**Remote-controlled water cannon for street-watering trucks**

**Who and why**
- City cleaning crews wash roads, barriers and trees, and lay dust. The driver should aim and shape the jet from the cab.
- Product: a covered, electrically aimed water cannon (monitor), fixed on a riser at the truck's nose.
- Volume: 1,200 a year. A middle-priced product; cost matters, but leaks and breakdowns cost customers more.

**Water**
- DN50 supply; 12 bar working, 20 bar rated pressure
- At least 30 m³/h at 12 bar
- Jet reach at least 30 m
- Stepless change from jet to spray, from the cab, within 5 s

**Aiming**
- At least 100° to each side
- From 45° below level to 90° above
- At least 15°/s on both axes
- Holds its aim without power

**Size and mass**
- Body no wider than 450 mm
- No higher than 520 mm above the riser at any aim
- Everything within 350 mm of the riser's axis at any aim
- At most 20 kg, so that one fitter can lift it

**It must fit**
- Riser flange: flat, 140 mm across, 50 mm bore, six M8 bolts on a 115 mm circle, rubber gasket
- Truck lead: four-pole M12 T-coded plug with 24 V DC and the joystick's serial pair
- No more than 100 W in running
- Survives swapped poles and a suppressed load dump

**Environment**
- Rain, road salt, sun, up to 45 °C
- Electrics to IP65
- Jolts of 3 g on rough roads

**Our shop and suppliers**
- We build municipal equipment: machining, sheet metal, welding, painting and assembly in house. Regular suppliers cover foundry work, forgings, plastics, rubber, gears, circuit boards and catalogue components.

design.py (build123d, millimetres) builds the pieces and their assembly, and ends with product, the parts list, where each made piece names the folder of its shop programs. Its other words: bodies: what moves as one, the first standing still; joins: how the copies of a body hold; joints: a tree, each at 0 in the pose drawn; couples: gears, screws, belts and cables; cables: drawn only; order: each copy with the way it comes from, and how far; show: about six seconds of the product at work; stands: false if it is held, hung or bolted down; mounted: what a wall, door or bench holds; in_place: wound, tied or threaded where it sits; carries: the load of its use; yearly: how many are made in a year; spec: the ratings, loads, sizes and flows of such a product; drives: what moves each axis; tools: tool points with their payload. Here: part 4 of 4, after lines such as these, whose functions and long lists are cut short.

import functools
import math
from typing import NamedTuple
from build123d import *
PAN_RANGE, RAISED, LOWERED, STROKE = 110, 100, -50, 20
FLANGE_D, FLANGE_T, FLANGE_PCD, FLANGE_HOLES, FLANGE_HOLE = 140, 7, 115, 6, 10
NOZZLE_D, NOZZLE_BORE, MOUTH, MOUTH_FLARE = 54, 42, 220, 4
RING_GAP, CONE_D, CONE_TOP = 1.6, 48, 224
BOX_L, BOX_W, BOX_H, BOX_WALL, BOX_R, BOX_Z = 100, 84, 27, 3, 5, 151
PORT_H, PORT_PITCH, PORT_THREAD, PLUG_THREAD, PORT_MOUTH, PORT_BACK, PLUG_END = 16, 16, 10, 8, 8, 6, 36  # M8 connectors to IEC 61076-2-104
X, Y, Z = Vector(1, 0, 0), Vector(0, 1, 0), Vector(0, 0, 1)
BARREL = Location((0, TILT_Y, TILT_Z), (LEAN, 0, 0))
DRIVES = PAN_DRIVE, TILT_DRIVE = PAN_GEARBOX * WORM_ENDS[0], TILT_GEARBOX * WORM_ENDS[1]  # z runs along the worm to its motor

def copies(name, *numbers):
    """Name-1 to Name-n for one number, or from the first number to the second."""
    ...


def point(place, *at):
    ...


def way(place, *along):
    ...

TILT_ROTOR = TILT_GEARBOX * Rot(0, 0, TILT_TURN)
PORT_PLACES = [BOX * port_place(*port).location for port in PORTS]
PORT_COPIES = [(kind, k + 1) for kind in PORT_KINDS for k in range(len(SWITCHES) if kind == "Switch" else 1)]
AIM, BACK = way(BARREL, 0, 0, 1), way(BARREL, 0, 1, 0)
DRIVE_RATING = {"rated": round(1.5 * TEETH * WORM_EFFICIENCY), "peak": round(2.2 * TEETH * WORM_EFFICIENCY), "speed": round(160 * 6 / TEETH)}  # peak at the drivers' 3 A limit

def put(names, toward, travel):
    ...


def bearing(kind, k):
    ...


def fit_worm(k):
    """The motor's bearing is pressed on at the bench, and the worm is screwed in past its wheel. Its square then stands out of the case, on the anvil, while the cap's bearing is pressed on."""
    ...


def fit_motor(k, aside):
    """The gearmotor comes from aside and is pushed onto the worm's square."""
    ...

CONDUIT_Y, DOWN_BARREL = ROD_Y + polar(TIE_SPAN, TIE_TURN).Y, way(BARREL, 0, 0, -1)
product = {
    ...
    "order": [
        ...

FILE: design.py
        {"group": "elbow", "steps": [
            {"put": ["Elbow-1"]}, put("Clip post-1", AIM, 15), put("Conduit clip-1", AIM, 15), put("Lug screw-1", AIM, 25),
            {"group": "retainer", "steps": [{"put": ["Bearing retainer-1"]}, put("Dust seal-2", -X, 10)]}, put("@retainer", -X, 65),
            put(bearing("Swivel", 3), -X, 55), put(["Inner spacer-2", "Outer spacer-2"], -X, 45), put(bearing("Swivel", 4), -X, 40), put("Spigot circlip-2", -X, 30), put("Barrier seal-2", -X, 20), put("Swivel seal-2", -X, 10),
        ]},
        put("@elbow", X, 60), put("Lead clip-1", X, 10), put([*copies("Retainer screw", 4), "Long retainer screw-1"], X, 115),
        {"group": "tilt gearbox", "steps": [
            {"put": ["Tilt housing-1"]}, put("Tilt bracket-1", -X, 30), put([*copies("Neck screw", 3), "Flush neck screw-1"], -X, 15),
            {"group": "rotor", "steps": [
                {"put": ["Tilt shaft-1"]}, put("Tilt key-1", way(TILT_ROTOR, 1, 0, 0), 10),
                {"group": "tilt wheel", "steps": [{"put": ["Tilt wheel-1"]}, put("Rim key-1", way(TILT_ROTOR, 1, 0, 0), 10), put("Wheel rim-2", -X, 30), put("Magnet-3", X, 10)]},
                put("@tilt wheel", X, 50), put(bearing("Shaft", 1), -X, 30), put(bearing("Shaft", 2), X, 15),
            ]},
            {"group": "gearbox lid", "steps": [{"put": ["Gearbox lid-1"]}, put("Case seal-2", -X, 6)]},
            put("@rotor", X, 95), put("@gearbox lid", X, 15), put(copies("Lid screw", 6), X, 15), put(copies("Limit switch", 3, 4), X, 25), put(copies("Switch nut", 3, 4), X, 25),
            *fit_worm(2), *fit_motor(2, way(TILT_DRIVE, 0, 0, 20)),
        ]},
        put("@tilt gearbox", X, 60), put(copies("Bracket screw", 3), X, 20),
        *fit_motor(1, [0, -100, 0]),
        {"group": "carrier", "steps": [{"put": ["Carrier-1"]}, put([*copies("Shell nut", 4), *copies("Box nut", 4)], -Y, 8), put("Shell nut-5", Y, 8)]},
        {"put": ["@carrier"], "path": [[0, 0, 0.5], [0, 120, 0]]}, put(copies("Deck screw", 2, 3), Z, 25),
        {"group": "control box", "steps": [
            {"put": ["Control box-1"]},
            *[step for n, ((kind, k), place) in enumerate(zip(PORT_COPIES, PORT_PLACES), 1) for step in ({"put": [f"{kind} socket-{k}"], "path": [way(place, 0, 0, -PORT_MOUTH - BOX_WALL - 3), [0, BOX_H, 0]]}, put(f"Panel nut-{n}", way(place, 0, 0, 1), 12))],
            put("Thermal pad-1", Y, 25), put("Driver board-1", Y, 25), put(copies("Board screw", 4), Y, 25),
        ]},
        put("@control box", Y, 20), put("Box gasket-1", Y, 10),
        {"group": "box lid", "steps": [{"put": ["Box lid-1"]}, put("Socket-1", Y, 15), put("Socket nut-1", -Y, 12)]},
        put("@box lid", Y, 20), put(copies("Box screw", 4), Y, 40),
        *[put(f"{kind} plug-{k}", way(place, 0, 0, 1), 12) for (kind, k), place in zip(PORT_COPIES, PORT_PLACES)],
        {"group": "nozzle", "steps": [
            {"put": ["Nozzle body-1"]}, put("Dowel-1", X, 10), put("Neck seal-1", DOWN_BARREL, 6), put("Sleeve seal-1", AIM, 90), put("Guide band-1", AIM, 90), put("Sleeve seal-2", AIM, 15), put("Guide band-2", AIM, 10),
            {"group": "vanes", "steps": [{"put": ["Vane insert-1"]}, put("Stem-1", AIM, 25)]}, put("@vanes", DOWN_BARREL, 155),
            put("Cone-1", AIM, 35), put("Tip-1", AIM, 15),
        ]},
        put("@nozzle", AIM, 35), put("Union nut-1", AIM, 170),
        put("Sleeve-1", AIM, 145), put("Guide pin-1", -X, 15), put("Guide pin-2", X, 15), put("Actuator arm-1", BACK, 10), put(copies("Arm screw", 2), BACK, 25),
        put(["Actuator case-1", "Actuator rod-1"], BACK, 40), put(copies("Fork screw", 2), X, 30), put(copies("Fork nut", 2), -X, 12), {"put": ["Cable tie-1"], "in_place": "tied"},
        put("Left cover-1", -X, 60), put("Right cover-1", X, 60), put(copies("Cover screw", 2), -X, 20), put([*copies("Cover screw", 3, 4), *copies("Hood screw", 2)], X, 40),
        {"group": "rear shell", "steps": [{"put": ["Rear shell-1"]}, put(copies("Insert", 2), -Y, 12), put("Insert-3", Y, 12)]},
        put("@rear shell", Y, 150), put(copies("Rear screw", 4), Y, 50), put("Supply plug-1", Y, 20), put("Loop clip-1", Y, 10), put("Clip screw-2", Y, 15),
        put("Front shell-1", -Y, 190), put([*copies("Front screw", 4), *copies("Top screw", 2)], -Y, 50),
    ],
    "show": [
        {"move": {"pan": 40, "tilt": -40, "pattern": 11}, "seconds": 2.3, "steady": True},
        {"move": {"pan": 4, "tilt": -76, "pattern": STROKE}, "seconds": 2, "steady": True},
        {"move": {"pan": -44, "tilt": -50, "pattern": 7}, "seconds": 2.7, "steady": True},
    ],
    "carries": [{"on": ["Elbow-1"], "newtons": 480, "way": DOWN_BARREL}],  # the jet's recoil
    "stands": False,
    "mounted": ["Base flange-1"],
    "spec": {
        "grams": 17000,
        "volts": 24, "watts": 100,
        "mates": [["Base flange-1", f"PCD {FLANGE_PCD}"]],
        "flows": [{"of": "water", "bar": 12, "in": [0, 0, 3], "out": point(BARREL, CONE_D / 2 + 2.5, 0, MOUTH + 3)}],
        "loads": [{"in": "Waterway-1", "bar": 20}, {"in": "Elbow-1", "bar": 20}, {"in": "Nozzle body-1", "bar": 20}, *[{"joint": joint, "newton_metres": DRIVE_RATING["peak"]} for joint in ("pan", "tilt")]],
    },
}
